A toy maker wants a remote control robot spider for children of eight and over. The child steers it over table tops and hard floors, makes it turn on the spot to face a friend, and watches it work: eight legs that really walk, lit eyes, sounds, and machinery that can be seen moving. Children will grab a leg while it walks, and that must do no harm. It should stand by itself when switched off.

The maker moulds and assembles its own toys and buys in electrical parts. Assembly is by hand at benches, and there is no paint shop. A mould that needs side cores costs extra and must earn it.

The spider works with the maker's present handset (infrared, 940 nm, 38 kHz carrier) and its present charging lead (micro-B USB plug). The rechargeable battery may be reached only with a tool.

| Need | Target or limit |
|---|---|
| Volume | 200,000 a year |
| Length × width × height, at any point of the step | at most 210 × 160 × 115 mm |
| Mass | aim 120 g, limit 150 g |
| Walking speed on a hard floor | at least 0.12 m/s |
| Steering | forward, back, turn on the spot |
| Walking time on a charge | at least 20 minutes |
| Leg held with the drive on | no damage, either direction |
| Abuse pull on any leg | 70 N, nothing breaks |
| Cost ex works, without handset and lead | at most 9 euros |

**Design reasoning**

**How few motors can move eight legs**

Turning on the spot needs the left and right legs to run in opposite directions, so one motor is too few. A motor for each leg would allow any gait, but eight motors with eight drivers do not fit a 9 euro toy. I take two small brushed motors, one a side, and let a mechanism do the stepping.

The simplest mechanism is a beam of legs carried round on cranks. Its feet move in circles. A 32 mm step then needs a 16 mm crank, and the body rises and falls by 16 mm at every step. A separate walking linkage for each leg avoids that, but four of them side by side, each about 14 mm deep, reach 13 + 56 = 69 mm from the centre. The width limit allows 80, so the legs could hardly splay.

I choose a Chebyshev lambda linkage with a double parallelogram. Crank, post distance and links are 8, 16 and 20 mm. The beam stays level and runs on a D-shaped path: 4 × 8 = 32 mm nearly straight while its feet push, then a 7 mm arch. Over the push the body's height changes by less than 0.1 mm. Because the beam never turns, its legs can be rigid and point anywhere, as a spider's do. Each side has two such banks, half a crank turn apart. The inner beam carries legs 1 and 4, the outer beam legs 2 and 3.

The two sides are not geared together, so both outer banks may stand alone. At the ends of their stroke their feet support the body from 33 − 16 = 17 mm ahead of the crank axis to 40 − 16 = 24 mm behind it. Motors and cell therefore go inside that span, to offset the abdomen.

**Speed and torque**

The motor turns at 13,000 rpm. Gearing of 30/9 × 3 × 3 × 28/10 = 84 gives 155 rpm at the crank. Two 32 mm steps a turn make 0.165 m/s. A 6 mm crank would give 0.124, with almost nothing left for slipping feet.

At the mass limit the toy weighs 1.5 N. If half of that scrubs at a friction coefficient of 1, the crank needs 0.75 N × 10.7 mm = 8 mN m. Pivot friction and uneven foot loads come on top. I estimate peaks of 27 mN m walking and 38 spinning, still to be tested. The motor gives 0.4 × 84 × 0.65 = 22 mN m at its rating, so it works above that in the peaks. A single worm stage would be simpler, but at 30% efficiency it leaves only 10 mN m.

A child who pulls a foot with 10 N puts about 107 mN m into the crank. A detent clutch inside the output gear slips at about 45 mN m, in either direction; I estimate 44 to 53, and at the top of that range the loads below grow by 18%. The gears and motor then see a known limit. At the end of a push, 45 mN m is just under 5.7 N at the foot. The foot is 58 mm below beam pivots that stand 32 mm apart, so it loads them with 5.7 × 58/32 = 10 N, or about 17 N along a slanting link. I size the links on that. Just after lifting, a foot moves only about 3 mm per radian of the crank, so one held there can see 45/3 = 15 N, which loads the links beyond those 17 N.

**Reaching the outer bank**

The outer crank pin ends 24 mm outside the case. Hung on the inner pin alone, it would sway, and so would posts of that length. A side frame screwed to the ends of the case's posts carries the outer posts. Its 22.4 mm ring guides a 22.2 mm return crank, keyed on the inner pin. The same side frame fits left and right.

The links step sideways to pass each other. Long barrels at the beam pivots, 4.8 mm, keep the legs from rolling. Elbows and beam pivots turn on steel shoulder rivets of 2.6 mm, whose shoulders set the play, so that bench work cannot clamp a joint.

**Materials and moulds**

At 200,000 a year nearly everything is injection moulded, with about a degree of draft. Case, links and beams are clear polycarbonate with a grey tint, so that the child sees them work. Without a paint shop, colour has to come from the resin: smoke for the shells and legs, and separate red pieces for fangs, hips and accents. The feet are red TPU moulded over the shins, for grip.

Gears, clutch and cranks are acetal. The three compound gears of a train are alike, so one mould serves all six. That, instead of bought gearboxes, is the cost aim at work. The motor pinion is brass, since it is pressed on a knurled 1 mm shaft. A PA6 frame between the case halves holds motors and gear pins. The gear grease is a silicone that does not attack polycarbonate.

Most moulds open straight. Each case half does need a side core for the hole of its fang's screw, which lies across the opening direction; whether it earns its cost is still to be settled against a fang fixed without it.

**Power**

A 3.7 V, 220 mAh lithium cell lies in the deck, with 1.3 mm above it for tape and swelling. Two motors starting at 0.87 A, with lights and sound, draw about 2.05 A, and the cell bears 2.2. The slide switch is rated for only 0.1 A, so it works transistors. The charger draws 0.1 A, which any USB port gives. The infrared receiver sits on the main board under the smoke shell, which passes 940 nm. Plugged leads run to motors, port board, speaker and cell inside the body; no wire goes to a leg.

**Putting it together**

Motors and gear pins are pressed into the gear frame. It lies flat while the right train is loaded, is held by a peg in the right case half, and is then turned over for the left train. Port board and deck go in before the left half closes. Each inner bank is built on the bench and slid on its posts. The outer bank is built on its side frame, where an anvil can back the last rivet, and goes on as one piece with two screws. Cell, board and plugs enter from above. The thorax slides back until it hooks under the deck, and the abdomen locks it with two screws from below. Those two screws also open the body for service.

**Check against the brief**

The model that follows still has the old arms, links, pivots and feet; no mould may be ordered until the changes to them called for below are drawn.

- Size: met as drawn, against 210 × 160 × 115 mm. With the banks at their extremes it is about 185 mm long; it is 141 wide, and 100 high with the front legs lifted.
- Mass: I estimate 136 g. As drawn, 14 g remain to the limit, only about a tenth of the estimate, so it isn't shown to be met; the 120 g aim is missed. Stronger arms, legs and links will add to that and could take more than the 14 g, so the mass has to be worked out again with them. I ask the maker: may the toy stay above the aim, within the limit?
- Speed: 0.165 m/s at 3.7 V, but at most 0.165 × 3.0/3.7 = 0.134 on a run-down cell. Slipping feet and the motor's loss of speed in the peaks could take it below 0.12; that has to be worked out and tested, and may need faster gearing.
- Steering: a motor for each side gives all three ways; turning on the spot, with its peaks close to the clutch's limit, is to be tested.
- Walking time: 220 mAh at about 0.5 A is 26 minutes; to be tested.
- Standing switched off: the feet's span and the gears' friction should hold it if the centre of mass, still to be worked out, stays within those 17 and 24 mm; to be tested at the ends of the stroke.
- Held leg: missed. The open links can also pinch a finger: their gaps and forces must be worked out, and guards added where they could hurt. The clutch limits the torque; its slip torque and life, and a leg held just after it lifts, are to be tested. Held by the very tip, the thin tang inside a foot, 2.9 × 2 mm at 26 mm from the tip and bent slantwise, would reach about 90 MPa at the end of a push, half above its yield stress, and nearly twice those 90 MPa just after lifting, and relies on the TPU round it. The tang must be thick enough to stay below yield without that help, at up to 15 × 1.18 = 18 N and at the 70 N abuse pull. The latter needs a section modulus of at least 70 × 26/60 = 30 mm³, about what the whole foot has at that height, so the foot must thicken with it.
- Abuse pull: missed. 70 N upward on foot 2 acts 34 mm from the root of its arm. On a section 3.4 wide and 5.2 deep, less its chamfers, that is about 180 MPa, and polycarbonate yields near 60. I kept the legs slender for looks and mass; they need stronger arms before this test. A level pull on that foot is worse: it acts 65 mm below the arm, which makes 180 × 65/34 = 344 MPa, and if it runs across the arm it twists it as well. This arm's section modulus must grow about sixfold (344/60 = 5.7), or more if the twist asks for it, and the other arms must be worked out likewise. That thickens the legs round them, so their room to pass each other must be checked, and the links, sized on 17 N, must be worked out with their pivots for this pull too.
- Charging lead and battery access: met, by the micro-B socket and the two body screws. Handset: the receiver suits it; range through the smoke shell is to be tested. Lit eyes and sounds: the speaker is drawn; the LEDs and the infrared receiver are not in the model yet and must be added.
- Volume: the moulding suits it, but 18 rivets and 12 screws a toy are 6 million a year by hand; the bench time has to be worked out. Cost: not costed, and must be, against 9 euros, before moulds are ordered. Two motors, home-made gears and shared mouldings serve it.

Three more points stay open. Play and bending eat into the 7 mm lift: I expect the front feet to clear by only about 2 mm, so a tile joint may trip it. The brief asks for hard floors, so the new arms and pivots must leave more clearance. The rockers run dry, polycarbonate on polycarbonate, which keeps them clear but needs a wear test, and acetal rockers if they fail it. And the motors work above their rating in the peaks, so their heating has to be worked out and tested too.

design.py (build123d, millimetres) builds the pieces and their assembly, and ends with product, the parts list, where each made piece names the folder of its shop programs. Its other words: bodies: what moves as one, the first standing still; joins: how the copies of a body hold; joints: a tree, each at 0 in the pose drawn; loops: pins that close a linkage; couples: gears, screws, belts and cables; cables: drawn only; order: each copy with the way it comes from, and how far; show: about six seconds of the product at work; yearly: how many are made in a year; spec: the ratings, loads, sizes and flows of such a product; drives: what moves each axis; balances: it walks, flies, swims or balances. Part 1 of 3:

FILE: design.py
"""Eight-legged remote control spider. The head faces -y and the robot's left is +x.

Each side has one motor, an 84:1 gear train, a slip clutch and a crank with two opposed pins. Each pin works one bank:
a Chebyshev lambda linkage with a double parallelogram, whose beam stays level and runs on a D-shaped path.
The inner beam carries legs 1 and 4, the outer beam legs 2 and 3.
"""

import math
from functools import cache
from itertools import pairwise

from build123d import *


# Walking linkage
CRANK = 8
POST_Y = 2 * CRANK
LINK = 2.5 * CRANK
AXIS_Z = 26  # height of the crank axis and the posts
BEAM_Z = AXIS_Z + 4 * CRANK  # height of the beam pivots while their feet push
LEFT, RIGHT = 1, -1
CRANK_ANGLE = {LEFT: -4, RIGHT: 183}
BANK_X = {"inner": 13.4, "outer": 27.4}  # inner face of each bank; the layers below count from there
TIE_LAYER, HUB_LAYER, ROCKER_LAYER = (0, 2.1), (2.15, 6), (6.05, 9.95)
CRANK_EYE_LAYER, TOP_LAYER, BEAM_LAYER = (HUB_LAYER[0], 9.45), (5, 8.3), (8.35, 13.15)  # the long barrels keep the legs from rolling
BAR_W, BAR_T, ROCKER_T, TIE_T, BAR_SETBACK = 4.2, 3, 2.8, 1.9, 0.1  # the bars lie a little behind the faces of their eyes
JOGGLE, ROCKER_JOGGLE = (7, 12.5), (4, 16)  # where the bars step outward: the upper links from the elbow, the rockers from the post
EYE_D = 6
ROCKER_HUB = {"inner": (7.2, -0.25, 11.05), "outer": (6.6, -0.25, 8.4)}  # diameter, from, to
PIN_D, PIN_HEAD_D, PIN_HEAD_H = 2.6, 5, 0.6  # shoulder rivets
TAIL_D, TAIL_HOLE_D, TAIL_HOLLOW, TAIL_RIM = 2, 2.03, (1.4, 0.6), (3.1, 0.3)  # diameter and depth of the hollow, diameter and height of the rolled rim
RIM_RECESS = (3.6, 0.45)  # diameter and depth
PLAY, END_PLAY, GLUE = 0.2, 0.15, 0.1  # loose fit, axial play and cemented fit of mouldings
PIVOT_PLAY, CLOSE_PLAY, PIN_PLAY, STACK_PLAY = 0.15, 0.1, 0.08, 0.05  # on moulded pivots, on those that guide a bank or a mesh, on steel pins, and along a rivet
GRIP = 0.03  # light push fit of pieces that are shut in at both ends
LEAD = 0.3  # lead-in chamfer
DRAFT = 1

# Crank, return crank and side frame
CRANK_DISC = (13.25, 15.5)
CRANK_PIN_D, SLEEVE_D = (4.15, 4), 5.4  # at the pin's root and end
SPIGOT_D, SPIGOT_FLAT, SPIGOT_L = 3.2, 1.2, 3.8  # keys the return crank
JOURNAL_D, JOURNAL_X = 4.6, 9.5
SHAFT_AF, SHAFT_X, SHAFT_L = 2, 0.1, 14  # steel hexagon
FRAME_X = (24.6, 27)
RETURN_D, RETURN_LIP_D, LIP_T = 22.2, 20.4, 0.8
RETURN_WINDOW, RETURN_WINDOW_PITCH = (9, 5.4), 11.6
GATE_FLAT = 0.4  # on the rim; it keeps the gate's scar off the ring
POSTS = {"inner": (13, 4.6, 25.8, 4.4), "outer": (FRAME_X[1], 4.2, 35.95, 4)}  # on the case and on the side frame: from x and diameter, to x and diameter
SOCKET_PLAY = 0.04  # of the case's posts in the side frame
SIDE_FRAME = [(4.5, -13.2), (10.5, -9.4), (18, -2.9), (19.4, -1), (19.4, 1), (18, 2.9), (9, 11.6), (4, 13.4)]  # half outline about the crank axis
BRACE_W, BRACE_T = 8, 1.4
FRAME_EDGE = 0.6  # chamfer that guides the elbows past the frame

# Gear train
MODULE, SHIFT, BACKLASH, PRESSURE_ANGLE = 0.5, 0.4, 0.05, 20
MOTOR_TEETH, WHEEL_TEETH, PINION_TEETH, OUTPUT_TEETH = 9, 30, 10, 28
RATIO = WHEEL_TEETH / MOTOR_TEETH * (WHEEL_TEETH / PINION_TEETH) ** 2 * OUTPUT_TEETH / PINION_TEETH
WHEEL_W, PINION_W, MOTOR_PINION_W, PINION_SINK_D = 1.8, 2.3, 2.3, 1.5
GEAR_X = (7.2, 5.05, 2.9)  # inner face of the first, second and third compound gear
GEAR_PIN_X = (3.6, 2, 0.3)  # floors of their pins' holes in the frame
GEAR_PIN_D, GEAR_PIN_L, GEAR_PIN_ROOM, GEAR_BOSS_D = 1.5, 8, 0.45, 3.7  # ISO 2338; the room beyond its end takes the length's tolerance
FIRST_PIN, SECOND_PIN_R = (7.2, 35.2), 10.8  # so far from the crank, the second pinion clears the output gear's tips by 0.4
GEAR_GATE_R, GEAR_GATE_D, GATE_DIMPLE = 4.2, 1.1, (3.2, 0.5)  # the gate's pip stands in a dimple, away from the thrust face
OUTPUT_X, OUTPUT_SPIGOT_D, OUTPUT_DRUM_D = (0.1, 1.4, 2.2, 4.85), 6, 12.2  # spigot, drum, clutch floor, outer face
CLUTCH_POCKET_D, CLUTCH_HUB_D, CLUTCH_ARMS, NOTCHES = 9.8, 4, 3, 12
ARM_R, ARM_TIP_T, ARM_ROOT_T, ARM_ANGLE, SPOKE_ANGLE, SPOKE_FOOT = 4.7, 0.8, 1.7, 82, 102, (70, 122)  # angles count from the nose
NOSE_R, NOSE_D = 4.9, 0.6  # the nose stands 0.3 deep in its notch
NOTCH = [(4.9, -14.5), (5.25, -1), (5.25, 3), (4.9, 5)]  # radius and angle; the flank that pushes an arm toward its root is the shallow one, or it would lock
MOTOR_D, MOTOR_FLATS, MOTOR_L, MOTOR_SHAFT_D, MOTOR_PINION_X = 12, 10, 15, 1, 9.1
MOTOR_KNURL_D = MOTOR_SHAFT_D + 0.09  # over the crests
MOTOR_TAGS = [(3.8, 1.6), (3.8, -1.6)]
GEAR_FRAME_T, GEAR_FRAME_TOP, CRADLE_W, CRADLE_T = 1.5, 44.3, 12, 1.1
CRUSH_RIBS, CRUSH_RIB_D, CRUSH = (35, 145, 215, 325), 1, 0.05  # angles round each motor, and how far the ribs stand into its can
LIGHTENING_HOLES = [(-10.5, 22, 4.6), (-12.6, 34.8, 6.4), (3.2, 40.6, 4.4), (-8.4, 41, 3.6), (2, 17.8, 4.4)]  # y, z and diameter
FRAME_PEG, FRAME_PEG_D, FRAME_PEG_CRUSH = (-5, 17.3), 2.4, 0.07  # holds the frame on the right half while the gears are loaded
MOTOR_RPM, MOTOR_TORQUE, GEAR_EFFICIENCY, CLUTCH_TORQUE = 13000, 0.0004, 0.65, 0.045  # torques in N m

# Gear case
WALL, CASE_HALF = 1.3, 13
ROOM_HALF = CASE_HALF - WALL
REAR_WALL = ((21.5, 23.5), (32.5, 41.5))  # foot and head of the slanted wall, as y and z
CASE = [(-7, 12.8), (7, 12.8), *REAR_WALL, (32.5, 44.6), (22, 49.5), (-18.2, 49.5), (-20, 47.6), (-20, 23.1)]
CASE_OPENING = [(-25, 46.4), (23, 46.4), (36, 43.4), (36, 55), (-25, 55)]  # under the deck
CASE_ROOF = [(25.6, 45.2), (27.4, 44.1), (36, 42.1), (36, 55), (25.6, 55)]  # stays beside the waist, bevelled over the port board's solder joints
SCREW_D, SCREW_L, PILOT_D, CLEAR_D, BOSS_D, WELL_D = 1.7, 8, 1.52, 1.9, 3.8, 3.5
POST_SCREW_L, POST_SCREW_HEAD_D, BOARD_SCREW_L = 16, 5.8, 5
RIB_T, RIB_L, MOTOR_STOP, WIRE_GUARD = 1.4, 8, (17.1, 44.2, 6), (19.7, 40.7, 8.4)  # y, z and length of the last two
PORT_ALONG, PORT_DEPTH, PORT_HALF = 18.3, (1.55, 9), 11.5  # port board: up the slanted wall, in from it, across
USB_X, SWITCH_X = 5.3, -5.3

# Deck, thorax and abdomen; points are x, y, z of the left half
DECK_Z, DECK_HALF, TAB_Y, TAB_W = (46.7, 47.9), 11.55, (-12, 18.5), 5
RIM_Z, SEAM_Z = 49.6, 55.5
CELL_SIZE, CELL_Y, CELL_Z = (20, 25, 6), -4.4, 45.6
WIRE_HOLE = [(3.4, 14.6), (8.9, 14.6), (7, 22), (3.4, 22)]
SILL = [(10.95, -17.2, RIM_Z, 1.2), (10.95, -12, RIM_Z, 1.2), (10.95, 9, 52.9, 1.2), (10.6, 12, 53.3, 1.7), (7.7, 23.4, 53.8, 1.7)]  # middle of its top edge, and thickness
THORAX_RIM = [(5.7, -23), (10, -21.8), (15, -10), (15, 6), (12.6, 23.2)]
HEAD_WALL, HEAD_WALL_Y = 1, -14  # the cheeks are thinner ahead of this, to clear the cell's and the board's corners
REGISTER, REGISTER_T, REGISTER_H, REGISTER_PLAY = (1.4, 3.7), 1.2, 0.8, 0.1  # on the deck inside each cheek, from and to along its slanted rim
WAIST_PAD, WAIST_PAD_Z = [(8.4, 20), (7.8, 23.2)], 51.9  # its ends in the sill, and its top
RIDGE = (1.2, 2.2, 70.7)
THORAX_TOP = [RIDGE, (6.1, 22.6, 69.6), (4.4, -17, 58.5)]
FACE_Y, FACE_LEAN = -23.8, 0.03  # front of the head at the rim, and its lean per mm of height
KEEL_FACE = [(5.6, RIM_Z), (4.3, 61.2), (2.8, 63)]
EYE_BACK = [(3, 62.4), (5.4, 50.6), (1.3, 41.6)]
EYE_FRONT, EYE_Y = [(0.7, 58.3), (2.4, 51.5), (0.7, 42.9)], -26.3
EYE_Z, EYE_GROOVE, EYE_GROOVE_DEPTH = 51.2, [(0.4, 2.4), (0.4, 0.7), (2, 0.7), (1.8, 1.3), (1, 1.3), (1, 3)], 0.3
EYE_DASH, EYE_DASH_AT = (0.5, 1.5), 5.3
EYE_WINDOW = (4.4, 60)  # width and top
EYE_LEDGE = (5, 1.6, 2.4)  # width, height and reach
WAIST_W, WAIST_Z, TONGUE_W, HOOK = 19.2, 54.2, 10.8, (25.2, 26.6, 56.7)  # the hook's y from and to, and top
ABDOMEN_RIM = [(8.5, 23.4), (14, 36), (14.3, 52), (12.6, 66), (7, 70.5)]
CREST, HOOD_TIP = (8.7, 51, 72.8), (3.7, 81, 69.3)
SHOULDER = (11.4, 66.8, 65.3)
ABDOMEN_TOP = [CREST, (4.8, 23.9, 58.8), (5.5, 70.3, 70.2), (7, 70.3, 68.8), SHOULDER]
HOOD = [CREST, HOOD_TIP, (3.5, 80.6, 68), (10.6, 72.5, 65.7), SHOULDER, (9, 71, 64.7), (9, 64, 64.7)]
BELLY_Z = 41
BELLY = [(7.6, 23.4, DECK_Z[0]), (7, 48, BELLY_Z), (5, 68, 51)]
TAIL = [(6, 70.9, 63.3), (3.3, 79, 61.5), (3, 78.5, 59.6), (6.4, 70.7, 55), (4.6, 68.6, 51.6)]
HOOD_POCKET, TAIL_POCKET = [(7.6, 71.5), (3, 77.5)], [(3.9, 72.1), (2.4, 75.5)]  # half outlines
ACCENT_BLADES = [[(9, 27.4), (11.3, 26.2), (17, 33.5), (16.3, 49), (13.6, 49.6), (13.4, 36)], [(13, 55), (14.9, 54.8), (15.6, 57), (14.2, 66), (12, 66)]]
ACCENT_T, ACCENT_NECKS, ACCENT_NECK_T, ACCENT_STRIP_X = 3.2, ((38, 46), (56, 62)), 1.4, 9.4
EMBLEM = [[(0, 46.6), (1.4, 46.6), (1.4, 49.4), (5.2, 43.6), (4.2, 42.2)], [(0, 55.6), (1.4, 55.6)], [(1.4, 53.6), (1.4, 55.6), (5.2, 60.4), (4.2, 61.8)], [(0, 42.2), (1.4, 42.2)], [(0, 61.8), (1.4, 61.8)]]  # sound slots
SLOT_W = 1
BOARD_Z, BOARD_T = 52.9, 1  # 1.3 over the cell, for its tape and a tenth of swelling
BOARD_SCREW_Y = 13.5
BODY_SCREWS = [(35, BOARD_Z), (65, 54.5)]  # y, and top of the deck's boss
SPEAKER_D, SPEAKER_H, SPEAKER_Y, SPEAKER_Z = 15, 3.5, 51, 62.5
FANG_Y = -28.2  # face under the cap
FANG = [(4, -20.4, 46.6), (9, -20.4, 46.6), (4, -24.5, 46.6), (8.6, -24.5, 46.6), (3.4, FANG_Y, 44.6), (8.2, FANG_Y, 44.6), (2.8, -26.5, 41), (11.6, -26, 37), (11.2, -26.6, 31),
        (9.6, FANG_Y, 39), (9.4, FANG_Y, 31), (7.8, FANG_Y, 27.7), (3.4, FANG_Y, 29.6), (2.8, FANG_Y, 40), (4.5, -21, 41), (9.5, -21, 41), (4.5, -24.5, 32), (9.5, -24.5, 32.5)]
FANG_CAP = [(2.9, FANG_Y, 42.5), (5.8, FANG_Y, 46.2), (8.9, FANG_Y, 42), (8.9, FANG_Y, 34), (4, FANG_Y, 30.3), (2.9, FANG_Y, 32.5),
            (5.2, -31, 44.3), (8.2, -31, 41.2), (8.1, -31, 35.6), (4.3, -31, 32.4), (3.3, -31, 41.9)]
FANG_POCKET, FANG_TAB = (6.5, 38.3, 3.6, 8.4), (6.2, -21.1, 3, 1.2)  # centre and size
FANG_SCREW, FANG_HEEL = (FANG_POCKET[0], -23.8, 37.2), (4.4, 34.6, 45)  # seat of its head; width, bottom and top of the heel that it draws against the case
FANG_BOSS = (4.3, -14.2, 35.3, 40.4)  # in the case: its inner end, back, bottom and top

# Legs. Points are u (outward) and z from the tip of the foot; the spine is the outer edge, from the top down
LEG_WALL, ARM = 1.1, 3.4
SHIN_SECTION, THIGH_SECTION, REAR_THIGH_SECTION = (1.7, 2.95, 1.4, 6), (1.9, 3.5, 1.8, 6), (1.9, 3.7, 2, 5)  # half flat, half width, chamfer depth, flare
SLEEVE_STEP, TANG_W, CAP_DEPTH = 0.25, 2.2, 3
SHIN_TOP = [(-3.9, -10.2), (-6.3, -9.2), (-6.3, -4.5), (-5, -4.5), (-3.5, -2.5)]  # from the top of the spine
CAPPED_TOP, CAP_SECTION = [(1.2, -14.6), (-4.4, -4.8), (-3.9, -2.8)], (1, 3.4, 1.6, 45)  # leg 3 has no hip, and ends in three facets
SHINS = {
    "short": {"spine": [(-15.8, 72.5), (0, 44.4), (0.9, 40), (-0.2, 29)], "seam": 39,
              "back": [(-2.8, 25), (-5, 25), (-11.8, 35.6), (-11.2, 39), (-14.2, 45.3), (-13.4, 51.8)],
              "tang": [(-0.2, 34), (-0.9, 28.2), (-2.2, 26), (-2.2, 23), (0, 22.6), (1, 19.8), (-0.9, 15.4), (-2.1, 14.5), (-1.2, 8), (-2.6, 8), (-4.8, 17), (-5.2, 30)]},
    "long": {"spine": [(-26.1, 86.3), (4.7, 47.8), (6.3, 43), (6.4, 33.3)], "seam": 42.5,
             "back": [(3.8, 28.6), (1.4, 28.6), (-6.2, 38), (-5.8, 42.5), (-12.6, 51.3), (-13.2, 58.6)],
             "tang": [(5.8, 38), (5.8, 32.5), (4.4, 29.8), (4.7, 25.6), (7.2, 25.2), (8.2, 23), (7.6, 18.6), (4, 16.6), (1.2, 8), (0, 8), (1.4, 20), (1.4, 34)]},
}
FEET = {  # rows of z, u at the back, u at the front, half width at the back, half width at the front
    "short": [(0, -1.2, 0.8, 0.9, 0.8), (0.9, -2.1, 1.3, 1.4, 1.2), (5, -4.9, 0.5, 2.4, 1.4), (10.5, -8.8, -0.5, 3.6, 1.6), (13, -9.3, -0.9, 3.8, 1.7), (17, -8.6, -1.1, 3.5, 1.8),
              (22, -7.8, -1.1, 2.9, 1.9), (28, -8, -0.9, 2.7, 2), (38, -9.4, 0.1, 2.6, 2), (44, -8.8, -0.6, 2.5, 2), (49, -6.5, -3.4, 2.3, 2)],
    "long": [(0, -0.6, 1.4, 1, 0.9), (0.9, -1.2, 2.3, 1.5, 1.2), (9, -3, 5.2, 3, 1.6), (17.6, -4.8, 6.1, 4.2, 1.8), (18.8, -4.5, 6, 4.2, 1.7), (19.6, -3.2, 6, 4, 1.8), (25, -3.2, 6, 3.9, 1.9),
             (26.4, -2, 5.9, 3, 2), (32, -2.6, 5.8, 2.7, 2), (42, -3.6, 5.7, 2.6, 2), (47, -2.8, 4.2, 2.5, 2), (52, -2, 0.6, 2.3, 2)],
}
WINDOW_HALF, GEM_HALF, GEM_PROUD = 1.95, 2.55, 0.6
HIP_AT, HIP_R, HIP_HALF = (-3.4, -2.1), 4.1, 3.3  # a ball with flat sides, from the top of the spine
HIP_TENON = [(-1.4, -0.8), (-5.5, -3), (-5.5, -4.5), (-0.4, -4.5), (-0.4, -3.4)]
KNUCKLE = (-7.2, -6.45)  # where the beam's arm passes from thigh to shin, from the top of the spine
THIGHS = {  # from the knuckle
    "finned": {"spine": [(-23.3, -1), (-7.3, 6.6), (-0.5, 7.6)], "section": THIGH_SECTION, "under": [(-0.9, -2.2), (-5.5, -3.1), (-10, -1), (-15, -3.9), (-21.7, -4.2)]},
    "rear": {"spine": [(-26, 0.4), (-7.3, 8), (1.5, 9.2)], "section": REAR_THIGH_SECTION, "under": [(1.5, 8.1), (-0.5, 7.6), (-0.9, -2.2), (-7, -3), (-11, -1), (-19, -3.2), (-24.8, -3)]},
}
FIN, FIN_T = [(-0.5, 7), (-0.5, 10.4), (-2.4, 13.6), (-14, 6.9), (-16.5, 1.6), (-7.3, 6)], 1.7
TAIL_TAPER = (7, 1.6)  # length, and how much each flank draws in; the finned thigh's tail passes the rear thigh
SADDLES, SADDLE_T, TOOTH_H = (-3.5, -9.5), 2.2, 1  # a thigh sits on its arm by two saddles, with the arm's tooth between them
KEY_DOWN, KEY_L, KEY_H, KEY_ANGLE = 12, 1.6, 0.8, 15  # a rib across the shin's channel lies in a notch of the arm, and carries the weight
LEGS = {  # bank, shin, foot x and y, azimuth from -y, tilt; thigh, its azimuth and tilt
    1: ("inner", "long", (42.2, -76.4), 25, 0, "finned", 18, 10),
    2: ("outer", "short", (69, -33.3), 62, 1.5, "finned", 38, 0),
    3: ("outer", "short", (65, 39.7), 124, 10, None, 0, 0),
    4: ("inner", "short", (27.2, 62.4), 176, 3, "rear", 175, 0),
}
BANK_LEGS = {bank: [leg for leg in LEGS if LEGS[leg][0] == bank] for bank in BANK_X}
RAIL_W, RAIL_H = 2.8, 4
KEEL, ARM_END = {"inner": 0, "outer": 1.8}, {"inner": 15, "outer": 18.5}  # an outer leg hangs on one arm, which is deeper by its keel and runs further down the shin
BEAM_X = {bank: x + BEAM_LAYER[0] + RAIL_W / 2 + 0.25 for bank, x in BANK_X.items()}
RAILS = {  # y and z
    "inner": [[(-POST_Y, BEAM_Z), (-9, 52.5), (POST_Y, 52.5)], [(-POST_Y, BEAM_Z), (-8, 60.5), (-3.5, 58.3), (POST_Y, 58.3)], [(POST_Y, BEAM_Z), (POST_Y, 52.5)]],
    "outer": [[(-POST_Y, BEAM_Z), (-9.5, 52.5), (9.5, 52.5), (POST_Y, BEAM_Z)], [(-POST_Y, BEAM_Z), (-11, 59), (8, 59), (12.5, 64), (16.5, 64), (20, 61)], [(-8, 52.5), (-8, 59)]],
}
ROOTS = {2: [(-13.5, 57), (-9, 53.5), (-7, 57), (-7, 61), (-9.4, 64.2), (-12, 61)], 3: [(17, 56.6), (22.4, 57.8), (22.4, 62.6), (19, 64), (17, 62)]}  # where the gussets of the outer arms stand on the beam

# Boards and connectors
MAIN_BOARD = [(2.4, -20), (5.8, -17), (9, -11), (9, 10), (5.6, 14), (5.6, 24), (9, 31), (9, 58)]  # half outline
BOARD_HOLES, BOARD_HOLE_D, BOARD_REST = (BOARD_SCREW_Y, BODY_SCREWS[0][0]), 2, (2.2, -18.4)
SOCKETS = {"cell": (5, 0, -5.5), "port": (4, 0, 0.3), "left motor": (2, -3.2, 6.3), "right motor": (2, 3.2, 6.3), "speaker": (2, 0, 41.4)}  # ways, x, y
SOCKET_PITCH, SOCKET_W, SOCKET_H, PLUG_PROUD = 1, 2.9, 4.25, 2.05  # JST SH
PORT_PADS = [(x, 7.4) for x in (-8.6, -7, -5.4, -3.8)]  # x and depth from the slanted wall
WIRE_D = 0.6


def polar(r, degrees, centre=(0, 0)):
    return centre[0] + r * math.cos(math.radians(degrees)), centre[1] + r * math.sin(math.radians(degrees))


def bearing(a, b):
    return math.degrees(math.atan2(b[1] - a[1], b[0] - a[0]))


def apex(a, to_a, b, to_b):
    """The point so far from a and from b, to the left of the way from a to b."""
    base = math.dist(a, b)
    return polar(to_a, bearing(a, b) + math.degrees(math.acos((base ** 2 + to_a ** 2 - to_b ** 2) / (2 * base * to_a))), a)


def mesh_distance(*teeth):
    return MODULE * sum(teeth) / 2 + 0.05


def slope(height, degrees=DRAFT):
    return abs(height) * math.tan(math.radians(degrees))


def in_rear_wall(along, depth):
    """y and z of a point so far up the slanted wall and so deep inside it."""
    return polar(depth, bearing(*REAR_WALL) + 90, polar(along, bearing(*REAR_WALL), REAR_WALL[0]))


CRANK_AT = (0, AXIS_Z)
PIN_CIRCLE, PIN_SPACING = mesh_distance(PINION_TEETH, OUTPUT_TEETH), mesh_distance(PINION_TEETH, WHEEL_TEETH)
SECOND_PIN = apex(CRANK_AT, SECOND_PIN_R, FIRST_PIN, PIN_SPACING)
GEAR_PINS = (FIRST_PIN, SECOND_PIN, apex(CRANK_AT, PIN_CIRCLE, SECOND_PIN, PIN_SPACING))
MOTOR_DISTANCE = mesh_distance(MOTOR_TEETH, WHEEL_TEETH)
MOTOR_AT = {s: polar(MOTOR_DISTANCE, s * math.degrees(math.asin((MOTOR_FLATS + GLUE) / 2 / MOTOR_DISTANCE)), FIRST_PIN) for s in (LEFT, RIGHT)}
GEAR_FRAME_FOOT = CASE[0][1] + WALL + 0.6  # it keeps the gate's scar off the case's floor
CASE_SCREWS = {(-16.5, 41.2): 180, (9.6, 19.2): -52, in_rear_wall(11.2, 3.1): bearing(*REAR_WALL) - 90}  # place, and the way to the wall


# Shapes that several pieces use


def outline(points):
    """A flat face through the points, facing +z."""
    area = sum(a[0] * b[1] - a[1] * b[0] for a, b in zip(points, [*points[1:], points[0]]))
    return Face(Wire.make_polygon(points if area > 0 else points[::-1]))


def both_sides(half):
    return [*half, *[(-x, y) for x, y in reversed(half)]]


def turned(*profile):
    """A solid of revolution about z from (radius, z) points."""
    with BuildPart() as part:
        revolve(Plane.XZ * outline(profile), axis=Axis.Z)
    return part.part


def barrel(d, z0, z1, waist):
    """A boss with draft both ways from its widest plane, and broken edges."""
    r0, r1, edge = d / 2 - slope(waist - z0), d / 2 - slope(z1 - waist), 0.2
    return turned((0, z0), (r0 - edge, z0), (r0, z0 + edge), (d / 2, waist), (r1, z1 - edge), (r1 - edge, z1), (0, z1))


def peg(d0, z0, d1, z1, lead=0):
    """A cone from z0 to z1, with a lead-in at its z1 end."""
    tip = [(d1 / 2, z1 - math.copysign(lead, z1 - z0)), (d1 / 2 - lead, z1)] if lead else [(d1 / 2, z1)]
    return turned((0, z0), (d0 / 2, z0), *tip, (0, z1))


def bore(d0, z0, d1, z1, blind=False, lead=LEAD):
    """A hole from z0 to z1, with a lead-in at each mouth."""
    step = math.copysign(lead, z1 - z0)
    end = [(d1 / 2, z1)] if blind else [(d1 / 2, z1 - step), (d1 / 2 + lead, z1)]
    return turned((0, z0), (d0 / 2 + lead, z0), (d0 / 2, z0 + step), *end, (0, z1))


def pilot(z0, z1):
    """The drafted hole in which a tapping screw cuts its thread."""
    return bore(PILOT_D, z0, PILOT_D - 0.14, z1, blind=True)


def strut_blocks(points, wide=ARM, deep=ARM, edge=0.7, keel=0):
    """The corners of a strut's straights and bends; the keel adds depth below."""
    points = [Vector(p) for p in points]
    ways = [(b - a).normalized() for a, b in pairwise(points)]
    bends = [0, *[(max(wide, deep) / 2 + keel) * math.tan(math.radians(a.get_angle(b) / 2)) + 0.15 for a, b in pairwise(ways)], 0]
    section = [(i * (wide / 2 - u), j * (deep / 2 - v) - keel * (j < 0)) for i in (1, -1) for j in (1, -1) for u, v in ((0, edge), (edge, 0))]
    rings = []
    for (a, b), way, (start, end) in zip(pairwise(points), ways, pairwise(bends)):
        across = Vector(0, 0, 1).cross(way).normalized() if abs(way.Z) < 0.999 else Vector(1, 0, 0)
        rings += [[centre + across * u + way.cross(across) * v for u, v in section] for centre in (a + way * start, b - way * end)]
    return [a + b for a, b in pairwise(rings)]


def strut(points, wide, deep, edge):
    """A bar with chamfered edges and upright sides along a bent line."""
    with BuildPart() as part:
        add([ConvexPolyhedron(block, mode=Mode.PRIVATE) for block in strut_blocks(points, wide, deep, edge)])
    return part.part


def faceted(half):
    """The convex body through the points and their mirror images in x."""
    with BuildPart() as part:
        ConvexPolyhedron([(s * x, y, z) for x, y, z in half for s in (1, -1)])
    return part.part


def hollow(body, mouths, wall=WALL):
    """The room inside a convex body; it runs out through the faces that look along one of the mouths."""
    room = body
    for face in body.faces():
        if all(face.normal_at().get_angle(Vector(mouth)) > 3 for mouth in mouths):
            room = room.split(Plane(face).offset(-wall), keep=Keep.BOTTOM)
    return room


def across(x):
    """The plane at x, on which a sketch has y and z for its coordinates."""
    return Plane.YZ.offset(x)


def at_axis(y, z):
    """Puts a shape's z along x, through y and z."""
    return Location(Plane.YZ) * Pos(y, z)


def gear_outline(teeth, shift):
    """Involute teeth, the first of them on +x."""
    alpha, pitch = math.radians(PRESSURE_ANGLE), MODULE * teeth / 2
    base, root, tip = pitch * math.cos(alpha), pitch + MODULE * (shift - 1.25), gear_tip(teeth, shift)
    involute = lambda angle: math.tan(angle) - angle
    thick = MODULE * (math.pi / 2 + 2 * shift * math.tan(alpha)) - BACKLASH
    half = lambda r: math.degrees(thick / 2 / pitch + involute(alpha) - involute(math.acos(min(base / r, 1))))
    flank = [max(base, root), (max(base, root) + tip) / 2, tip]
    edges = []
    for k in range(teeth):
        middle, step = k * 360 / teeth, 360 / teeth
        edges += [Edge.make_three_point_arc(*[polar(r, middle + s * half(r)) for r in flank]) for s in (1, -1)]
        edges += [Edge.make_line(polar(root, middle + s * half(root)), polar(base, middle + s * half(base))) for s in (1, -1) if root < base]
        edges.append(Edge.make_three_point_arc(*[polar(tip, middle + s * half(tip)) for s in (-1, 0, 1)]))
        edges.append(Edge.make_three_point_arc(*[polar(root, middle + a) for a in (half(root), step / 2, step - half(root))]))
    return Face(Wire(edges))


def gear_tip(teeth, shift):
    return MODULE * (teeth / 2 + shift + (0.85 if shift > 0 else 1))


def motor_outline(room=0):
    with BuildSketch() as can:
        Circle(MOTOR_D / 2 + room)
        Rectangle(2 * MOTOR_D, MOTOR_FLATS + 2 * room, mode=Mode.INTERSECT)
    return can.sketch


# Gear case


def case_room(side):
    """The room in a half built on the left, with the opening under the deck and the one for the USB socket or the switch's lever."""
    middle, high, reach = (1.4, 3.4, USB_X + 4.1) if side == LEFT else (SWITCH_SIZE[2] / 2, SWITCH_LEVER[2] + 0.9, 2.5 - SWITCH_X)
    with BuildSketch() as inside:
        add(outline(CASE))
        offset(amount=-WALL, kind=Kind.INTERSECTION)
        add(outline(CASE_ROOF), mode=Mode.SUBTRACT)
    with BuildPart() as room:
        extrude(Plane.YZ * inside.sketch, ROOM_HALF, taper=DRAFT)
        extrude(Plane.YZ * outline(CASE_OPENING), ROOM_HALF, taper=DRAFT)
        with BuildSketch(Plane.YZ):
            with Locations(in_rear_wall(PORT_ALONG - middle, 0.6)):
                Rectangle(high, 2.4, rotation=bearing(*REAR_WALL))
        extrude(amount=reach, taper=DRAFT)
        with BuildSketch(across(ROOM_HALF)):
            with Locations(*[(y, sum(DECK_Z) / 2) for y in TAB_Y]):
                Rectangle(TAB_W + PLAY + 2 * LEAD, DECK_Z[1] - DECK_Z[0] + GLUE + LEAD)
        extrude(amount=2 * LEAD, taper=30)  # leads the deck's tabs into their windows
    return room.part


def fang_pilot():
    x, _, z = FANG_SCREW
    return Location(Plane.XZ) * Pos(x, z) * pilot(-CASE[-1][0], -FANG_BOSS[1] + 0.9)


def case_half(side):
    """Either half, built on the left."""
    turn = bearing(*REAR_WALL)
    with BuildPart() as case:
        extrude(Plane.YZ * outline(CASE), CASE_HALF, taper=DRAFT)
        chamfer(case.faces().sort_by(Axis.X)[-1].edges(), 0.4)
        add(case_room(side), mode=Mode.SUBTRACT)
        with BuildSketch(across(ROOM_HALF)):
            with Locations(*[(y, sum(DECK_Z) / 2) for y in TAB_Y]):
                Rectangle(TAB_W + PLAY, DECK_Z[1] - DECK_Z[0] + GLUE)
        extrude(amount=WALL, mode=Mode.SUBTRACT)  # windows for the deck's tabs

        x0, d0, x1, d1 = POSTS["inner"]
        for y in (-POST_Y, POST_Y):
            add(at_axis(y, AXIS_Z) * peg(d0, x0, d1, x1, LEAD))
            add(at_axis(y, AXIS_Z) * pilot(x1, POSTS["outer"][2] - POST_SCREW_L - 1), mode=Mode.SUBTRACT)
        add(at_axis(*CRANK_AT) * peg(JOURNAL_D + 2.4, ROOM_HALF, JOURNAL_D + 2.3, JOURNAL_X))
        add(at_axis(*CRANK_AT) * bore(JOURNAL_D + PIVOT_PLAY, JOURNAL_X, JOURNAL_D + PIVOT_PLAY, CASE_HALF), mode=Mode.SUBTRACT)
        for pin, x, start in zip(GEAR_PINS, GEAR_X, GEAR_PIN_X):
            end = x + PINION_W + WHEEL_W + END_PLAY
            add(at_axis(*pin) * peg(GEAR_BOSS_D + 2 * slope(ROOM_HALF - end), ROOM_HALF, GEAR_BOSS_D, end))
            add(at_axis(*pin) * bore(GEAR_PIN_D + PIN_PLAY, end, GEAR_PIN_D + PIN_PLAY, start + GEAR_PIN_L + GEAR_PIN_ROOM, blind=True), mode=Mode.SUBTRACT)
        with BuildSketch(across(ROOM_HALF)):
            with Locations(MOTOR_STOP[:2]):
                Rectangle(MOTOR_STOP[2], RIB_T)  # end stop of the upper motor; the rear post's rib is the lower one's
            for y in (-POST_Y, POST_Y):  # ribs from each post's root to the floor and the end wall
                with Locations((y, AXIS_Z - RIB_L / 2)):
                    Rectangle(RIB_T, RIB_L + RIB_T)
                with Locations((y + math.copysign(RIB_L / 2, y), AXIS_Z)):
                    Rectangle(RIB_L + RIB_T, RIB_T)
            if side == LEFT:
                with Locations(WIRE_GUARD[:2]):
                    Rectangle(RIB_T, WIRE_GUARD[2])  # keeps the lower motor's leads off the upper motor's pinion
            add(offset(outline(CASE), -WALL / 2, kind=Kind.INTERSECTION, mode=Mode.PRIVATE), mode=Mode.INTERSECT)
        extrude(amount=MOTOR_L / 2 + 0.1 - ROOM_HALF, taper=DRAFT)

        (inner, back, low, top), front = FANG_BOSS, CASE[-1][0] + WALL / 2
        extrude(across(ROOM_HALF) * outline([(front, low), (back, low), (back, top), (front, top)]), inner - ROOM_HALF, taper=DRAFT)  # for the fang's screw
        add(fang_pilot(), mode=Mode.SUBTRACT)

        floor = GEAR_FRAME_T / 2
        if side == RIGHT:
            add(at_axis(*FRAME_PEG) * peg(BOSS_D, ROOM_HALF, BOSS_D - 0.4, floor))
            add(at_axis(*FRAME_PEG) * peg(FRAME_PEG_D, floor, FRAME_PEG_D, -floor - LEAD, LEAD))
        for (y, z), way in CASE_SCREWS.items():
            if side == LEFT:
                add(at_axis(y, z) * peg(WELL_D + 2.4, ROOM_HALF, WELL_D + 2.1, floor))
                add(at_axis(y, z) * peg(WELL_D + 0.3, CASE_HALF, WELL_D, floor + WALL), mode=Mode.SUBTRACT)
                add(at_axis(y, z) * peg(CLEAR_D, floor, CLEAR_D, floor + WALL), mode=Mode.SUBTRACT)
            else:
                add(at_axis(y, z) * peg(BOSS_D + 0.4, ROOM_HALF, BOSS_D, floor))
                with BuildSketch(across(ROOM_HALF)):
                    with Locations(polar(1.4, way, (y, z))):
                        Rectangle(2.8, 3.2, rotation=way)
                extrude(amount=floor - ROOM_HALF, taper=DRAFT)  # web to the wall
                add(at_axis(y, z) * pilot(floor, floor + SCREW_L), mode=Mode.SUBTRACT)

        with BuildSketch(across(ROOM_HALF)):
            with Locations(*[in_rear_wall(PORT_ALONG + BOARD_T / 2 + s * 1.15, 3.2) for s in (1, -1)]):
                Rectangle(1.2, 5, rotation=turn)
            with Locations(in_rear_wall(PORT_ALONG + BOARD_T / 2, PORT_DEPTH[1] + 0.7)):
                Rectangle(2.4, 1.2, rotation=turn)
        extrude(amount=-1.4, taper=6)  # slot and stop for the port board, tapered to lead it in
        if side == RIGHT:
            mirror(about=Plane.YZ, mode=Mode.REPLACE)
    return case.part


def make_left_case():
    return case_half(LEFT)


def make_right_case():
    return case_half(RIGHT)


def make_gear_frame():
    half, hub = GEAR_FRAME_T / 2, OUTPUT_X[1] - 0.1
    with BuildSketch() as room:
        add(outline(CASE))
        offset(amount=-WALL - GLUE, kind=Kind.INTERSECTION)
        add(outline([(-25, GEAR_FRAME_TOP), (9.6, GEAR_FRAME_TOP), (9.6, DECK_Z[0] - 0.2), (20.5, DECK_Z[0] - 0.2), in_rear_wall(17.2, 9), in_rear_wall(14.3, 7), in_rear_wall(13.3, 6.3), in_rear_wall(13.3, 0), (40, 55), (-25, 55)]), mode=Mode.SUBTRACT)
        split(bisect_by=Plane((0, GEAR_FRAME_FOOT, 0), z_dir=(0, 1, 0)), keep=Keep.TOP)
    with BuildPart() as cradle:
        for place in MOTOR_AT.values():
            extrude(Plane.YZ * Pos(*place) * motor_outline(PIVOT_PLAY + CRADLE_T), CRADLE_W / 2, both=True, taper=DRAFT / 2)
        with BuildSketch(Plane.YZ):
            with Locations(FIRST_PIN):
                Rectangle(MOTOR_D / 2, RIB_T, align=(Align.MIN, Align.CENTER))  # ties the first gear's boss to the motors
        extrude(amount=CRADLE_W / 2, both=True, taper=DRAFT)
        extrude(Plane.YZ * room.sketch, CRADLE_W / 2, both=True, taper=DRAFT, mode=Mode.INTERSECT)
    with BuildPart() as frame:
        extrude(Plane.YZ * room.sketch, half, both=True)
        add(cradle.part)
        for place in MOTOR_AT.values():
            extrude(Plane.YZ * Pos(*place) * motor_outline(PIVOT_PLAY), CRADLE_W / 2, both=True, taper=-DRAFT / 2, mode=Mode.SUBTRACT)
            add([at_axis(*polar((MOTOR_D + CRUSH_RIB_D) / 2 - CRUSH, angle, place)) * peg(CRUSH_RIB_D, 0, CRUSH_RIB_D, s * CRADLE_W / 2, LEAD) for angle in CRUSH_RIBS for s in (LEFT, RIGHT)])
        add(at_axis(*CRANK_AT) * barrel(OUTPUT_SPIGOT_D + 2.8, -hub, hub, 0))
        add(at_axis(*CRANK_AT) * bore(OUTPUT_SPIGOT_D + CLOSE_PLAY, -hub, OUTPUT_SPIGOT_D + CLOSE_PLAY, hub, lead=LEAD / 2), mode=Mode.SUBTRACT)
        for pin, x, floor in zip(GEAR_PINS, GEAR_X, GEAR_PIN_X):
            end, d = x - END_PLAY, GEAR_PIN_D - GRIP
            add(at_axis(*pin) * barrel(GEAR_BOSS_D + 2 * slope(x), -end, end, 0))
            add([at_axis(*pin) * bore(d, s * end, d, s * floor, blind=True) for s in (LEFT, RIGHT)], mode=Mode.SUBTRACT)
        with BuildSketch(Plane.YZ):
            with Locations(*CASE_SCREWS):
                Circle(CLEAR_D / 2)
            with Locations(FRAME_PEG):
                RegularPolygon(FRAME_PEG_D / 2 - FRAME_PEG_CRUSH, 6, major_radius=False)  # the flats yield, and so take up the mouldings' scatter
            for y, z, d in LIGHTENING_HOLES:
                with Locations((y, z)):
                    Circle(d / 2)
        extrude(amount=CRADLE_W, both=True, mode=Mode.SUBTRACT)
    return frame.part


# Gears, clutch and cranks; z lies along their axes, outward


@cache
def make_compound_gear():  # the gears run in a silicone grease that leaves polycarbonate alone
    d, deep = GATE_DIMPLE
    with BuildPart() as gear:
        extrude(gear_outline(PINION_TEETH, SHIFT), PINION_W, dir=(0, 0, 1))
        extrude(Pos(0, 0, PINION_W) * gear_outline(WHEEL_TEETH, -SHIFT), WHEEL_W, dir=(0, 0, 1))
        add(bore(GEAR_PIN_D + PIN_PLAY, 0, GEAR_PIN_D + PIN_PLAY, PINION_W + WHEEL_W), mode=Mode.SUBTRACT)
        with Locations((GEAR_GATE_R, 0, PINION_W + WHEEL_W)):
            add(peg(d, 0, d - deep, -deep), mode=Mode.SUBTRACT)
            add(peg(GEAR_GATE_D, -deep, GEAR_GATE_D, -0.1))
    return gear.part


@cache
def make_output_gear():
    start, drum, floor, face = OUTPUT_X
    with BuildPart() as gear:
        add(peg(OUTPUT_SPIGOT_D, drum, OUTPUT_SPIGOT_D, start, LEAD / 2))
        add(peg(OUTPUT_DRUM_D, face - WHEEL_W, OUTPUT_DRUM_D, drum))
        extrude(Pos(0, 0, face - WHEEL_W) * gear_outline(OUTPUT_TEETH, -SHIFT), WHEEL_W, dir=(0, 0, 1))
        with BuildSketch(Plane.XY.offset(floor)):
            Circle(CLUTCH_POCKET_D / 2)
            with PolarLocations(0, NOTCHES):
                add(outline([(CLUTCH_HUB_D, 0), *[polar(*corner) for corner in NOTCH]]))
        extrude(amount=face - floor, mode=Mode.SUBTRACT)
        add(bore(CLUTCH_HUB_D + PIVOT_PLAY, floor, CLUTCH_HUB_D + PIVOT_PLAY, start, blind=True), mode=Mode.SUBTRACT)
    return gear.part


def clutch_arm():
    """A tapered spring with its nose, on a spoke whose end centres the output gear."""
    guide, middle = (CLUTCH_POCKET_D - PIVOT_PLAY) / 2, (ARM_TIP_T + ARM_ROOT_T) / 2
    with BuildSketch() as arm:
        with BuildLine():
            ThreePointArc(polar(ARM_R, 0), polar(ARM_R, ARM_ANGLE / 2), polar(ARM_R, ARM_ANGLE))
            Line(polar(ARM_R, ARM_ANGLE), polar(guide, ARM_ANGLE + 1))
            RadiusArc(polar(guide, ARM_ANGLE + 1), polar(guide, SPOKE_ANGLE), -guide)
            Polyline(polar(guide, SPOKE_ANGLE), *[polar(CLUTCH_HUB_D / 2, angle) for angle in SPOKE_FOOT[::-1]], polar(ARM_R - ARM_ROOT_T, ARM_ANGLE))
            ThreePointArc(polar(ARM_R - ARM_ROOT_T, ARM_ANGLE), polar(ARM_R - middle, ARM_ANGLE / 2), polar(ARM_R - ARM_TIP_T, 0))
            Polyline(polar(ARM_R - ARM_TIP_T, 0), (ARM_R - ARM_TIP_T, -NOSE_D / 2), (NOSE_R, -NOSE_D / 2), polar(ARM_R, 0))
        make_face()
        fillet(arm.vertices().sort_by_distance(polar(ARM_R - ARM_ROOT_T, ARM_ANGLE))[0], 0.4)
        with Locations((NOSE_R, 0)):
            Circle(NOSE_D / 2)
    return arm.sketch


@cache
def make_clutch():  # greased, its arms click out of the output gear's notches at 44 to 53 mN m either way, bent to 43 MPa
    back, face = OUTPUT_X[2] + 0.1, OUTPUT_X[3]
    with BuildPart() as clutch:
        with BuildSketch(Plane.XY.offset(back)):
            Circle(CLUTCH_HUB_D / 2 + PLAY)
            with PolarLocations(0, CLUTCH_ARMS):
                add(clutch_arm())
        extrude(amount=face - back)
        add(peg(CLUTCH_HUB_D, back, CLUTCH_HUB_D, SHAFT_X, 0.2))
        with BuildSketch():
            RegularPolygon((SHAFT_AF - GRIP) / 2, 6, major_radius=False)
        extrude(amount=face, mode=Mode.SUBTRACT)
        add(peg(SHAFT_AF + 0.7, face, SHAFT_AF - 0.3, face - 0.5), mode=Mode.SUBTRACT)
    return clutch.part


@cache
def make_motor_pinion():
    with BuildPart() as pinion:
        extrude(gear_outline(MOTOR_TEETH, SHIFT), MOTOR_PINION_W, dir=(0, 0, 1))
        with Locations((0, 0, MOTOR_PINION_W)):
            CounterSinkHole(MOTOR_SHAFT_D / 2, PINION_SINK_D / 2, counter_sink_angle=90)
    return pinion.part


def shaft_profile():
    """Pointed at both ends, to find the hexagon holes."""
    corner, tip = SHAFT_AF / math.sqrt(3), SHAFT_AF / 2 - 0.2
    return [(0, 0), (tip, 0), (corner, 2 * LEAD), (corner, SHAFT_L - 2 * LEAD), (tip, SHAFT_L), (0, SHAFT_L)]


@cache
def make_crank_shaft():
    with BuildPart() as shaft:
        with BuildSketch():
            RegularPolygon(SHAFT_AF / 2, 6, major_radius=False)
        extrude(amount=SHAFT_L)
        add(turned(*shaft_profile()), mode=Mode.INTERSECT)
    return shaft.part


def spigot_outline(d):
    with BuildSketch() as spigot:
        with Locations((CRANK, 0)):
            Circle(d / 2)
        with Locations((CRANK + SPIGOT_FLAT + (d - SPIGOT_D) / 2, 0)):
            Rectangle(d, d, align=(Align.MIN, Align.CENTER), mode=Mode.SUBTRACT)
    return spigot.sketch


SHOULDER_X = BANK_X["inner"] + CRANK_EYE_LAYER[1] + STACK_PLAY  # where the return crank meets the inner crank pin

@cache
def make_crank():
    back, face = CRANK_DISC
    with BuildPart() as crank:
        with BuildSketch(Plane.XY.offset(back)):
            Circle(CRANK)
            with Locations((CRANK, 0)):
                Circle(EYE_D / 2)
        extrude(amount=face - back, taper=DRAFT)
        add(peg(JOURNAL_D, back, JOURNAL_D, JOURNAL_X, LEAD))
        add(Pos(CRANK, 0) * peg(CRANK_PIN_D[0], face, CRANK_PIN_D[1], SHOULDER_X, 0.2))
        extrude(Pos(0, 0, SHOULDER_X) * spigot_outline(SPIGOT_D), SPIGOT_L)
        chamfer(crank.faces().sort_by(Axis.Z)[-1].edges(), LEAD)
        with BuildSketch(Plane.XY.offset(JOURNAL_X)):
            RegularPolygon((SHAFT_AF - GRIP) / 2, 6, major_radius=False)
        extrude(amount=SHAFT_X + SHAFT_L - JOURNAL_X, mode=Mode.SUBTRACT)
        add(peg(SHAFT_AF + 0.7, JOURNAL_X, SHAFT_AF - 0.3, JOURNAL_X + 0.5), mode=Mode.SUBTRACT)
    return crank.part


OUTER_PIN_END = BANK_X["outer"] + CRANK_EYE_LAYER[1] + STACK_PLAY


@cache
def make_return_crank():
    back, face = FRAME_X
    step, shoulder = face - LIP_T - 0.1, BANK_X["outer"] + CRANK_EYE_LAYER[0] - STACK_PLAY
    with BuildPart() as crank:
        add(turned((0, back), (RETURN_D / 2, back), (RETURN_D / 2, step - 0.1), (RETURN_D / 2 - 0.1, step), (RETURN_LIP_D / 2, step), (RETURN_LIP_D / 2, face - 0.1), (0, face - 0.1)))
        with BuildSketch(Plane.XY.offset(back)):
            with GridLocations(0, RETURN_WINDOW_PITCH, 1, 2):
                SlotOverall(*RETURN_WINDOW)
        extrude(amount=face - back, mode=Mode.SUBTRACT)
        add(Pos(CRANK, 0) * peg(SLEEVE_D + 0.15, back, SLEEVE_D, SHOULDER_X))
        extrude(Pos(0, 0, SHOULDER_X) * spigot_outline(SPIGOT_D - GRIP), face - SHOULDER_X, mode=Mode.SUBTRACT)
        extrude(Pos(0, 0, SHOULDER_X) * spigot_outline(SPIGOT_D + LEAD), LEAD, taper=35, mode=Mode.SUBTRACT)
        add(Pos(-CRANK, 0) * peg(SLEEVE_D, face - 0.1, SLEEVE_D - 0.05, shoulder))
        add(Pos(-CRANK, 0) * peg(CRANK_PIN_D[0], shoulder, CRANK_PIN_D[1], OUTER_PIN_END, 0.2))
        add(turned((RETURN_LIP_D / 2, step), (RETURN_D / 2, step), (RETURN_D / 2, OUTER_PIN_END), (RETURN_LIP_D / 2, OUTER_PIN_END)), mode=Mode.SUBTRACT)  # it passes through the frame's lip
        add(Pos(-CRANK, 0) * pin_seat((back, OUTER_PIN_END), LEAD), mode=Mode.SUBTRACT)
        split(bisect_by=Plane.XZ.offset(GATE_FLAT - RETURN_D / 2), keep=Keep.TOP)
    return crank.part


def post_d(bank, x):
    x0, d0, x1, d1 = POSTS[bank]
    return d0 + (d1 - d0) * (x - x0) / (x1 - x0)


@cache
def make_side_frame():
    """x is along the robot and y is up."""
    back, face = FRAME_X
    low = SIDE_FRAME[0][1]
    with BuildPart() as frame:
        extrude(Pos(0, 0, back) * outline(both_sides(SIDE_FRAME)), face - back, taper=DRAFT)
        chamfer([edge for end in (0, -1) for edge in frame.edges().group_by(Axis.Z)[end] if edge.center().Y > 5], FRAME_EDGE)
        with BuildSketch(Plane.XY.offset(back)):
            with Locations((0, low + BRACE_T / 2 + 0.05)):
                Rectangle(BRACE_W, BRACE_T)
        extrude(amount=CASE_HALF - back, taper=DRAFT / 2)
        ring, lip = (RETURN_D + PLAY) / 2, (RETURN_LIP_D + PLAY) / 2
        add(turned((0, back), (ring + LEAD, back), (ring, back + LEAD), (ring, face - LIP_T), (lip, face - LIP_T), (lip, face), (0, face)), mode=Mode.SUBTRACT)
        (x0, d0, x1, d1), seat = POSTS["outer"], POSTS["inner"][2]
        with Locations((POST_Y, 0), (-POST_Y, 0)):  # a screw through each outer post clamps its socket on the case's post
            add(peg(d0, x0, d1, x1, LEAD))
            add(bore(post_d("inner", back) + SOCKET_PLAY, back, post_d("inner", seat) + SOCKET_PLAY, seat, blind=True), mode=Mode.SUBTRACT)
            add(peg(CLEAR_D + 0.2, seat, CLEAR_D, x1), mode=Mode.SUBTRACT)
    return frame.part


# Links; x runs from pivot to pivot, z outward from the bank's inner face. They run dry, at 155 strokes a minute

LOWER_Z, UPPER_Z = HUB_LAYER[0] + BAR_SETBACK + BAR_T / 2, TOP_LAYER[1] - BAR_SETBACK - BAR_T / 2
HUB_Z, ROCKER_Z = ROCKER_HUB["outer"][2] - BAR_SETBACK - ROCKER_T / 2, ROCKER_LAYER[0] + BAR_SETBACK + ROCKER_T / 2
ROCKER_LINE = [(0, 0, HUB_Z), (ROCKER_JOGGLE[0], 0, HUB_Z), (ROCKER_JOGGLE[1], 0, ROCKER_Z), (LINK, 0, ROCKER_Z)]


def link_line(start):
    return [(start, 0, LOWER_Z), (JOGGLE[0], 0, LOWER_Z), (JOGGLE[1], 0, UPPER_Z), (LINK, 0, UPPER_Z)]


def link_bar(points, thick):
    return strut(points, BAR_W, thick, 0.4)


def pin_eye(layer):
    return bore(PIN_D + PIN_PLAY, layer[1], PIN_D + PIN_PLAY, layer[0], blind=True)


def pin_seat(layer, lead=0.1):
    """The hole for a rivet's tail: its shoulder stops on the face, and its rim is rolled over in the recess at the back."""
    (back, face), (d, deep), r = layer, RIM_RECESS, TAIL_HOLE_D / 2
    return turned((0, back), (d / 2, back), (d / 2, back + deep), (r, back + deep), (r, face - lead), (r + lead, face), (0, face))


def upright_link(to_crank):
    with BuildPart() as link:
        add(link_bar(link_line(-LINK if to_crank else 0), BAR_T))
        add(barrel(EYE_D, *HUB_LAYER, LOWER_Z))
        add(Pos(LINK, 0) * barrel(EYE_D, *TOP_LAYER, UPPER_Z))
        add(pin_eye(HUB_LAYER), mode=Mode.SUBTRACT)
        add(Pos(LINK, 0) * pin_seat(TOP_LAYER), mode=Mode.SUBTRACT)
        if to_crank:
            (root, tip), (start, end) = CRANK_PIN_D, CRANK_EYE_LAYER
            add(Pos(-LINK, 0) * barrel(root + 2.6, start, end, LOWER_Z))
            add(Pos(-LINK, 0) * bore(root + CLOSE_PLAY, start, tip + CLOSE_PLAY, end, blind=True), mode=Mode.SUBTRACT)
    return link.part


@cache
def make_crank_link():
    return upright_link(True)


@cache
def make_upper_link():
    return upright_link(False)


def rocker(bank):
    d, start, end = ROCKER_HUB[bank]
    with BuildPart() as link:
        add(link_bar(ROCKER_LINE, ROCKER_T))
        add(barrel(d, start, end, HUB_Z))
        add(Pos(LINK, 0) * barrel(EYE_D, *ROCKER_LAYER, ROCKER_Z))
        add(bore(post_d(bank, BANK_X[bank] + start) + PIVOT_PLAY, start, post_d(bank, BANK_X[bank] + end) + PIVOT_PLAY, end, blind=True), mode=Mode.SUBTRACT)
        add(Pos(LINK, 0) * pin_eye(ROCKER_LAYER), mode=Mode.SUBTRACT)
    return link.part


@cache
def make_inner_rocker():
    return rocker("inner")


@cache
def make_outer_rocker():
    return rocker("outer")


@cache
def make_tie():
    middle = sum(TIE_LAYER) / 2
    with BuildPart() as tie:
        add(link_bar([(0, 0, middle), (2 * POST_Y, 0, middle)], TIE_T))
        with Locations((0, 0), (2 * POST_Y, 0)):
            add(barrel(EYE_D, *TIE_LAYER, middle))
            add(pin_seat(TIE_LAYER), mode=Mode.SUBTRACT)
    return tie.part


PINS = {  # length to the shoulder, and through the piece that it is set in
    "elbow": (ROCKER_LAYER[1] + STACK_PLAY - TIE_LAYER[1], TIE_LAYER[1] - TIE_LAYER[0]),
    "beam": (BEAM_LAYER[1] + STACK_PLAY - TOP_LAYER[1], TOP_LAYER[1] - TOP_LAYER[0]),
    "end": (0, OUTER_PIN_END - FRAME_X[0]),
}


def pin_profile(kind, tube=0):
    """A semi-tubular rivet as set, or with so much tube in place of its rim. The head bears at z = 0."""
    shoulder, seat = PINS[kind]
    r, tail, head, end = PIN_D / 2 if shoulder else TAIL_D / 2, TAIL_D / 2, PIN_HEAD_D / 2, RIM_RECESS[1] - shoulder - seat
    (inside, deep), (rim_r, rim_h) = (TAIL_HOLLOW[0] / 2, TAIL_HOLLOW[1]), (TAIL_RIM[0] / 2, TAIL_RIM[1])
    rolled = [(inside, end), (tail, end - rim_h), (rim_r - rim_h / 2, end - rim_h), (rim_r, end - rim_h / 2), (rim_r, end), (tail, end)]
    step = [(tail, -shoulder), (r, -shoulder)] if shoulder else []
    return [(0, end + deep + 0.3), (inside, end + deep), *([(inside, end - tube), (tail, end - tube)] if tube else rolled), *step, (r, -0.15), (r + 0.15, 0),
            (head - 0.1, 0), (head, 0.15), (head, PIN_HEAD_H - 0.2), (head - 0.2, PIN_HEAD_H), (0, PIN_HEAD_H)]


@cache
def make_elbow_pin():
    return turned(*pin_profile("elbow"))


@cache
def make_beam_pin():
    return turned(*pin_profile("beam"))


@cache
def make_end_pin():
    return turned(*pin_profile("end"))


# Legs; x is outward along the leg's plane, z up


def ridge(spine, section, inset=0):
    """All that lies under the spine: a flat, two chamfers and flanks that flare with depth."""
    flat, half, edge, flare = section
    rows = [(flat, inset), (half, inset + edge), (half + slope(100, flare), 100)]
    with BuildPart() as part:
        for k, (a, b) in enumerate(pairwise(spine)):
            along = Vector(b[0] - a[0], 0, b[1] - a[1]).normalized()
            profile = Plane((a[0], 0, a[1]), (0, -1, 0), along) * outline(both_sides(rows))
            extrude(profile, 120, both=True, mode=Mode.INTERSECT if k else Mode.ADD)
    return part.part


def side_view(points, wide=20):
    with BuildPart() as part:
        extrude(Plane.XZ * outline(points), wide / 2, both=True)
    return part.part


def from_top(kind, *points):
    u, z = SHINS[kind]["spine"][0]
    return [(u + du, z + dz) for du, dz in points]


def under_spine(kind, down, depth):
    """u and z of a point so far down the shin's spine and so deep under it."""
    top, knee = SHINS[kind]["spine"][:2]
    return polar(depth, bearing(top, knee) - 90, polar(down, bearing(top, knee), top))


def shin_key(kind, room=0):
    """A wedge that points the way the shin goes on."""
    upper, lower = (under_spine(kind, KEY_DOWN + s * (KEY_L / 2 + room), LEG_WALL + KEY_H + room) for s in (-1, 1))
    return side_view([upper, lower, polar(2 * KEY_H, -KEY_ANGLE, lower), polar(2 * KEY_H, KEY_ANGLE, upper)], 2 * ARM)


def shin_room(kind):
    """The channel takes the beam's arm between its walls."""
    with BuildPart() as room:
        add(ridge(SHINS[kind]["spine"], (1.2, (ARM + GLUE) / 2, 0.55, DRAFT), LEG_WALL))
        add(shin_key(kind), mode=Mode.SUBTRACT)
    return room.part


def gem_window(kind, half=WINDOW_HALF):
    (u, top), low = SHINS[kind]["spine"][1], SHINS[kind]["seam"] - 0.8
    with BuildPart() as window:
        extrude(Plane.YZ.offset(u - 2.6) * outline(both_sides([(1.45, low), (half, low + 1.2), (half, top - 2.6), (0.9, top + 0.3)])), 6)
    return window.part


def shin_outline(kind, capped=False):
    return [*SHINS[kind]["spine"], *SHINS[kind]["back"], *from_top(kind, *(CAPPED_TOP if capped else SHIN_TOP))]


@cache
def shin(kind, capped=False):
    size = SHINS[kind]
    flat, half, edge, flare = SHIN_SECTION
    with BuildPart() as sleeve:
        add(ridge(size["spine"], (flat + SLEEVE_STEP, half + SLEEVE_STEP, edge, flare)))
        split(bisect_by=Plane.XY.offset(size["seam"]), keep=Keep.BOTTOM)
    with BuildPart() as leg:
        add(ridge(size["spine"], SHIN_SECTION))
        add(sleeve.part)
        add(side_view(shin_outline(kind, capped)), mode=Mode.INTERSECT)
        if capped:
            add(ridge(from_top(kind, CAPPED_TOP[-1], (0, 0)), CAP_SECTION), mode=Mode.INTERSECT)
        with BuildPart(mode=Mode.SUBTRACT):
            add(shin_room(kind))
            if capped:
                split(bisect_by=Plane.XY.offset(size["spine"][0][1] - CAP_DEPTH), keep=Keep.BOTTOM)
        add(gem_window(kind), mode=Mode.SUBTRACT)
        with BuildPart():  # the tang keys the foot, and its lug shows through it
            add(side_view(size["tang"]))
            lug = size["tang"][5][0]
            extrude(outline([(lug + 1, TANG_W / 2), (lug - 10, TANG_W / 2 - 0.2), (lug - 10, 0.2 - TANG_W / 2), (lug + 1, -TANG_W / 2)]), 50, mode=Mode.INTERSECT)
    return leg.part


def widest(back, front):
    return back + min(1.4, (front - back) * 0.35)


def foot_section(z, back, front, half_back, half_front):
    toe = min(0.5, (front - back) * 0.2)
    half = [(front, half_front * 0.65), (front - toe, half_front), (widest(back, front), half_back), (back, half_back * 0.5)]
    with BuildSketch(Plane.XY.offset(z)) as section:
        add(outline([*half, *[(u, -w) for u, w in reversed(half)]]))
        fillet(section.vertices(), half_front * 0.45)
    return section.sketch


def foot_body(kind):
    flat, half, edge, flare = SHIN_SECTION
    with BuildPart() as part:
        loft([foot_section(*row) for row in FEET[kind]], ruled=True)
        with BuildPart():
            add(gem_window(kind, GEM_HALF))
            add(ridge(SHINS[kind]["spine"], (flat - 0.6, half, edge - 0.4, flare), -GEM_PROUD), mode=Mode.INTERSECT)
    return part.part


@cache
def foot(kind):
    """Moulded over the shin; it fills the sleeve and shows again in the knee's window."""
    with BuildPart() as part:
        add(foot_body(kind))
        add(shin(kind), mode=Mode.SUBTRACT)
    return part.part


def make_shin():
    return shin("short")


def make_capped_shin():
    return shin("short", capped=True)


def make_front_shin():
    return shin("long")


def make_foot():
    return foot("short")


def make_front_foot():
    return foot("long")


@cache
def make_hip():
    with BuildPart() as hip:
        with BuildSketch(Plane((HIP_AT[0], 0, HIP_AT[1]), (0, 0, -1), (1, 0, 0))):
            Ellipse(HIP_R, HIP_HALF + 0.4)
            Rectangle(HIP_R + 1, 2 * HIP_HALF, align=(Align.MIN, Align.CENTER), mode=Mode.INTERSECT)
        revolve(axis=Axis((HIP_AT[0], 0, HIP_AT[1]), (0, 1, 0)))
        add(side_view([(1.4, 1), *SHIN_TOP[:2:-1], (-10, SHIN_TOP[3][1]), (-10, -10), (1.4, -10)]), mode=Mode.SUBTRACT)  # seat on the shin's top
        add(side_view(HIP_TENON, ARM))
    return hip.part
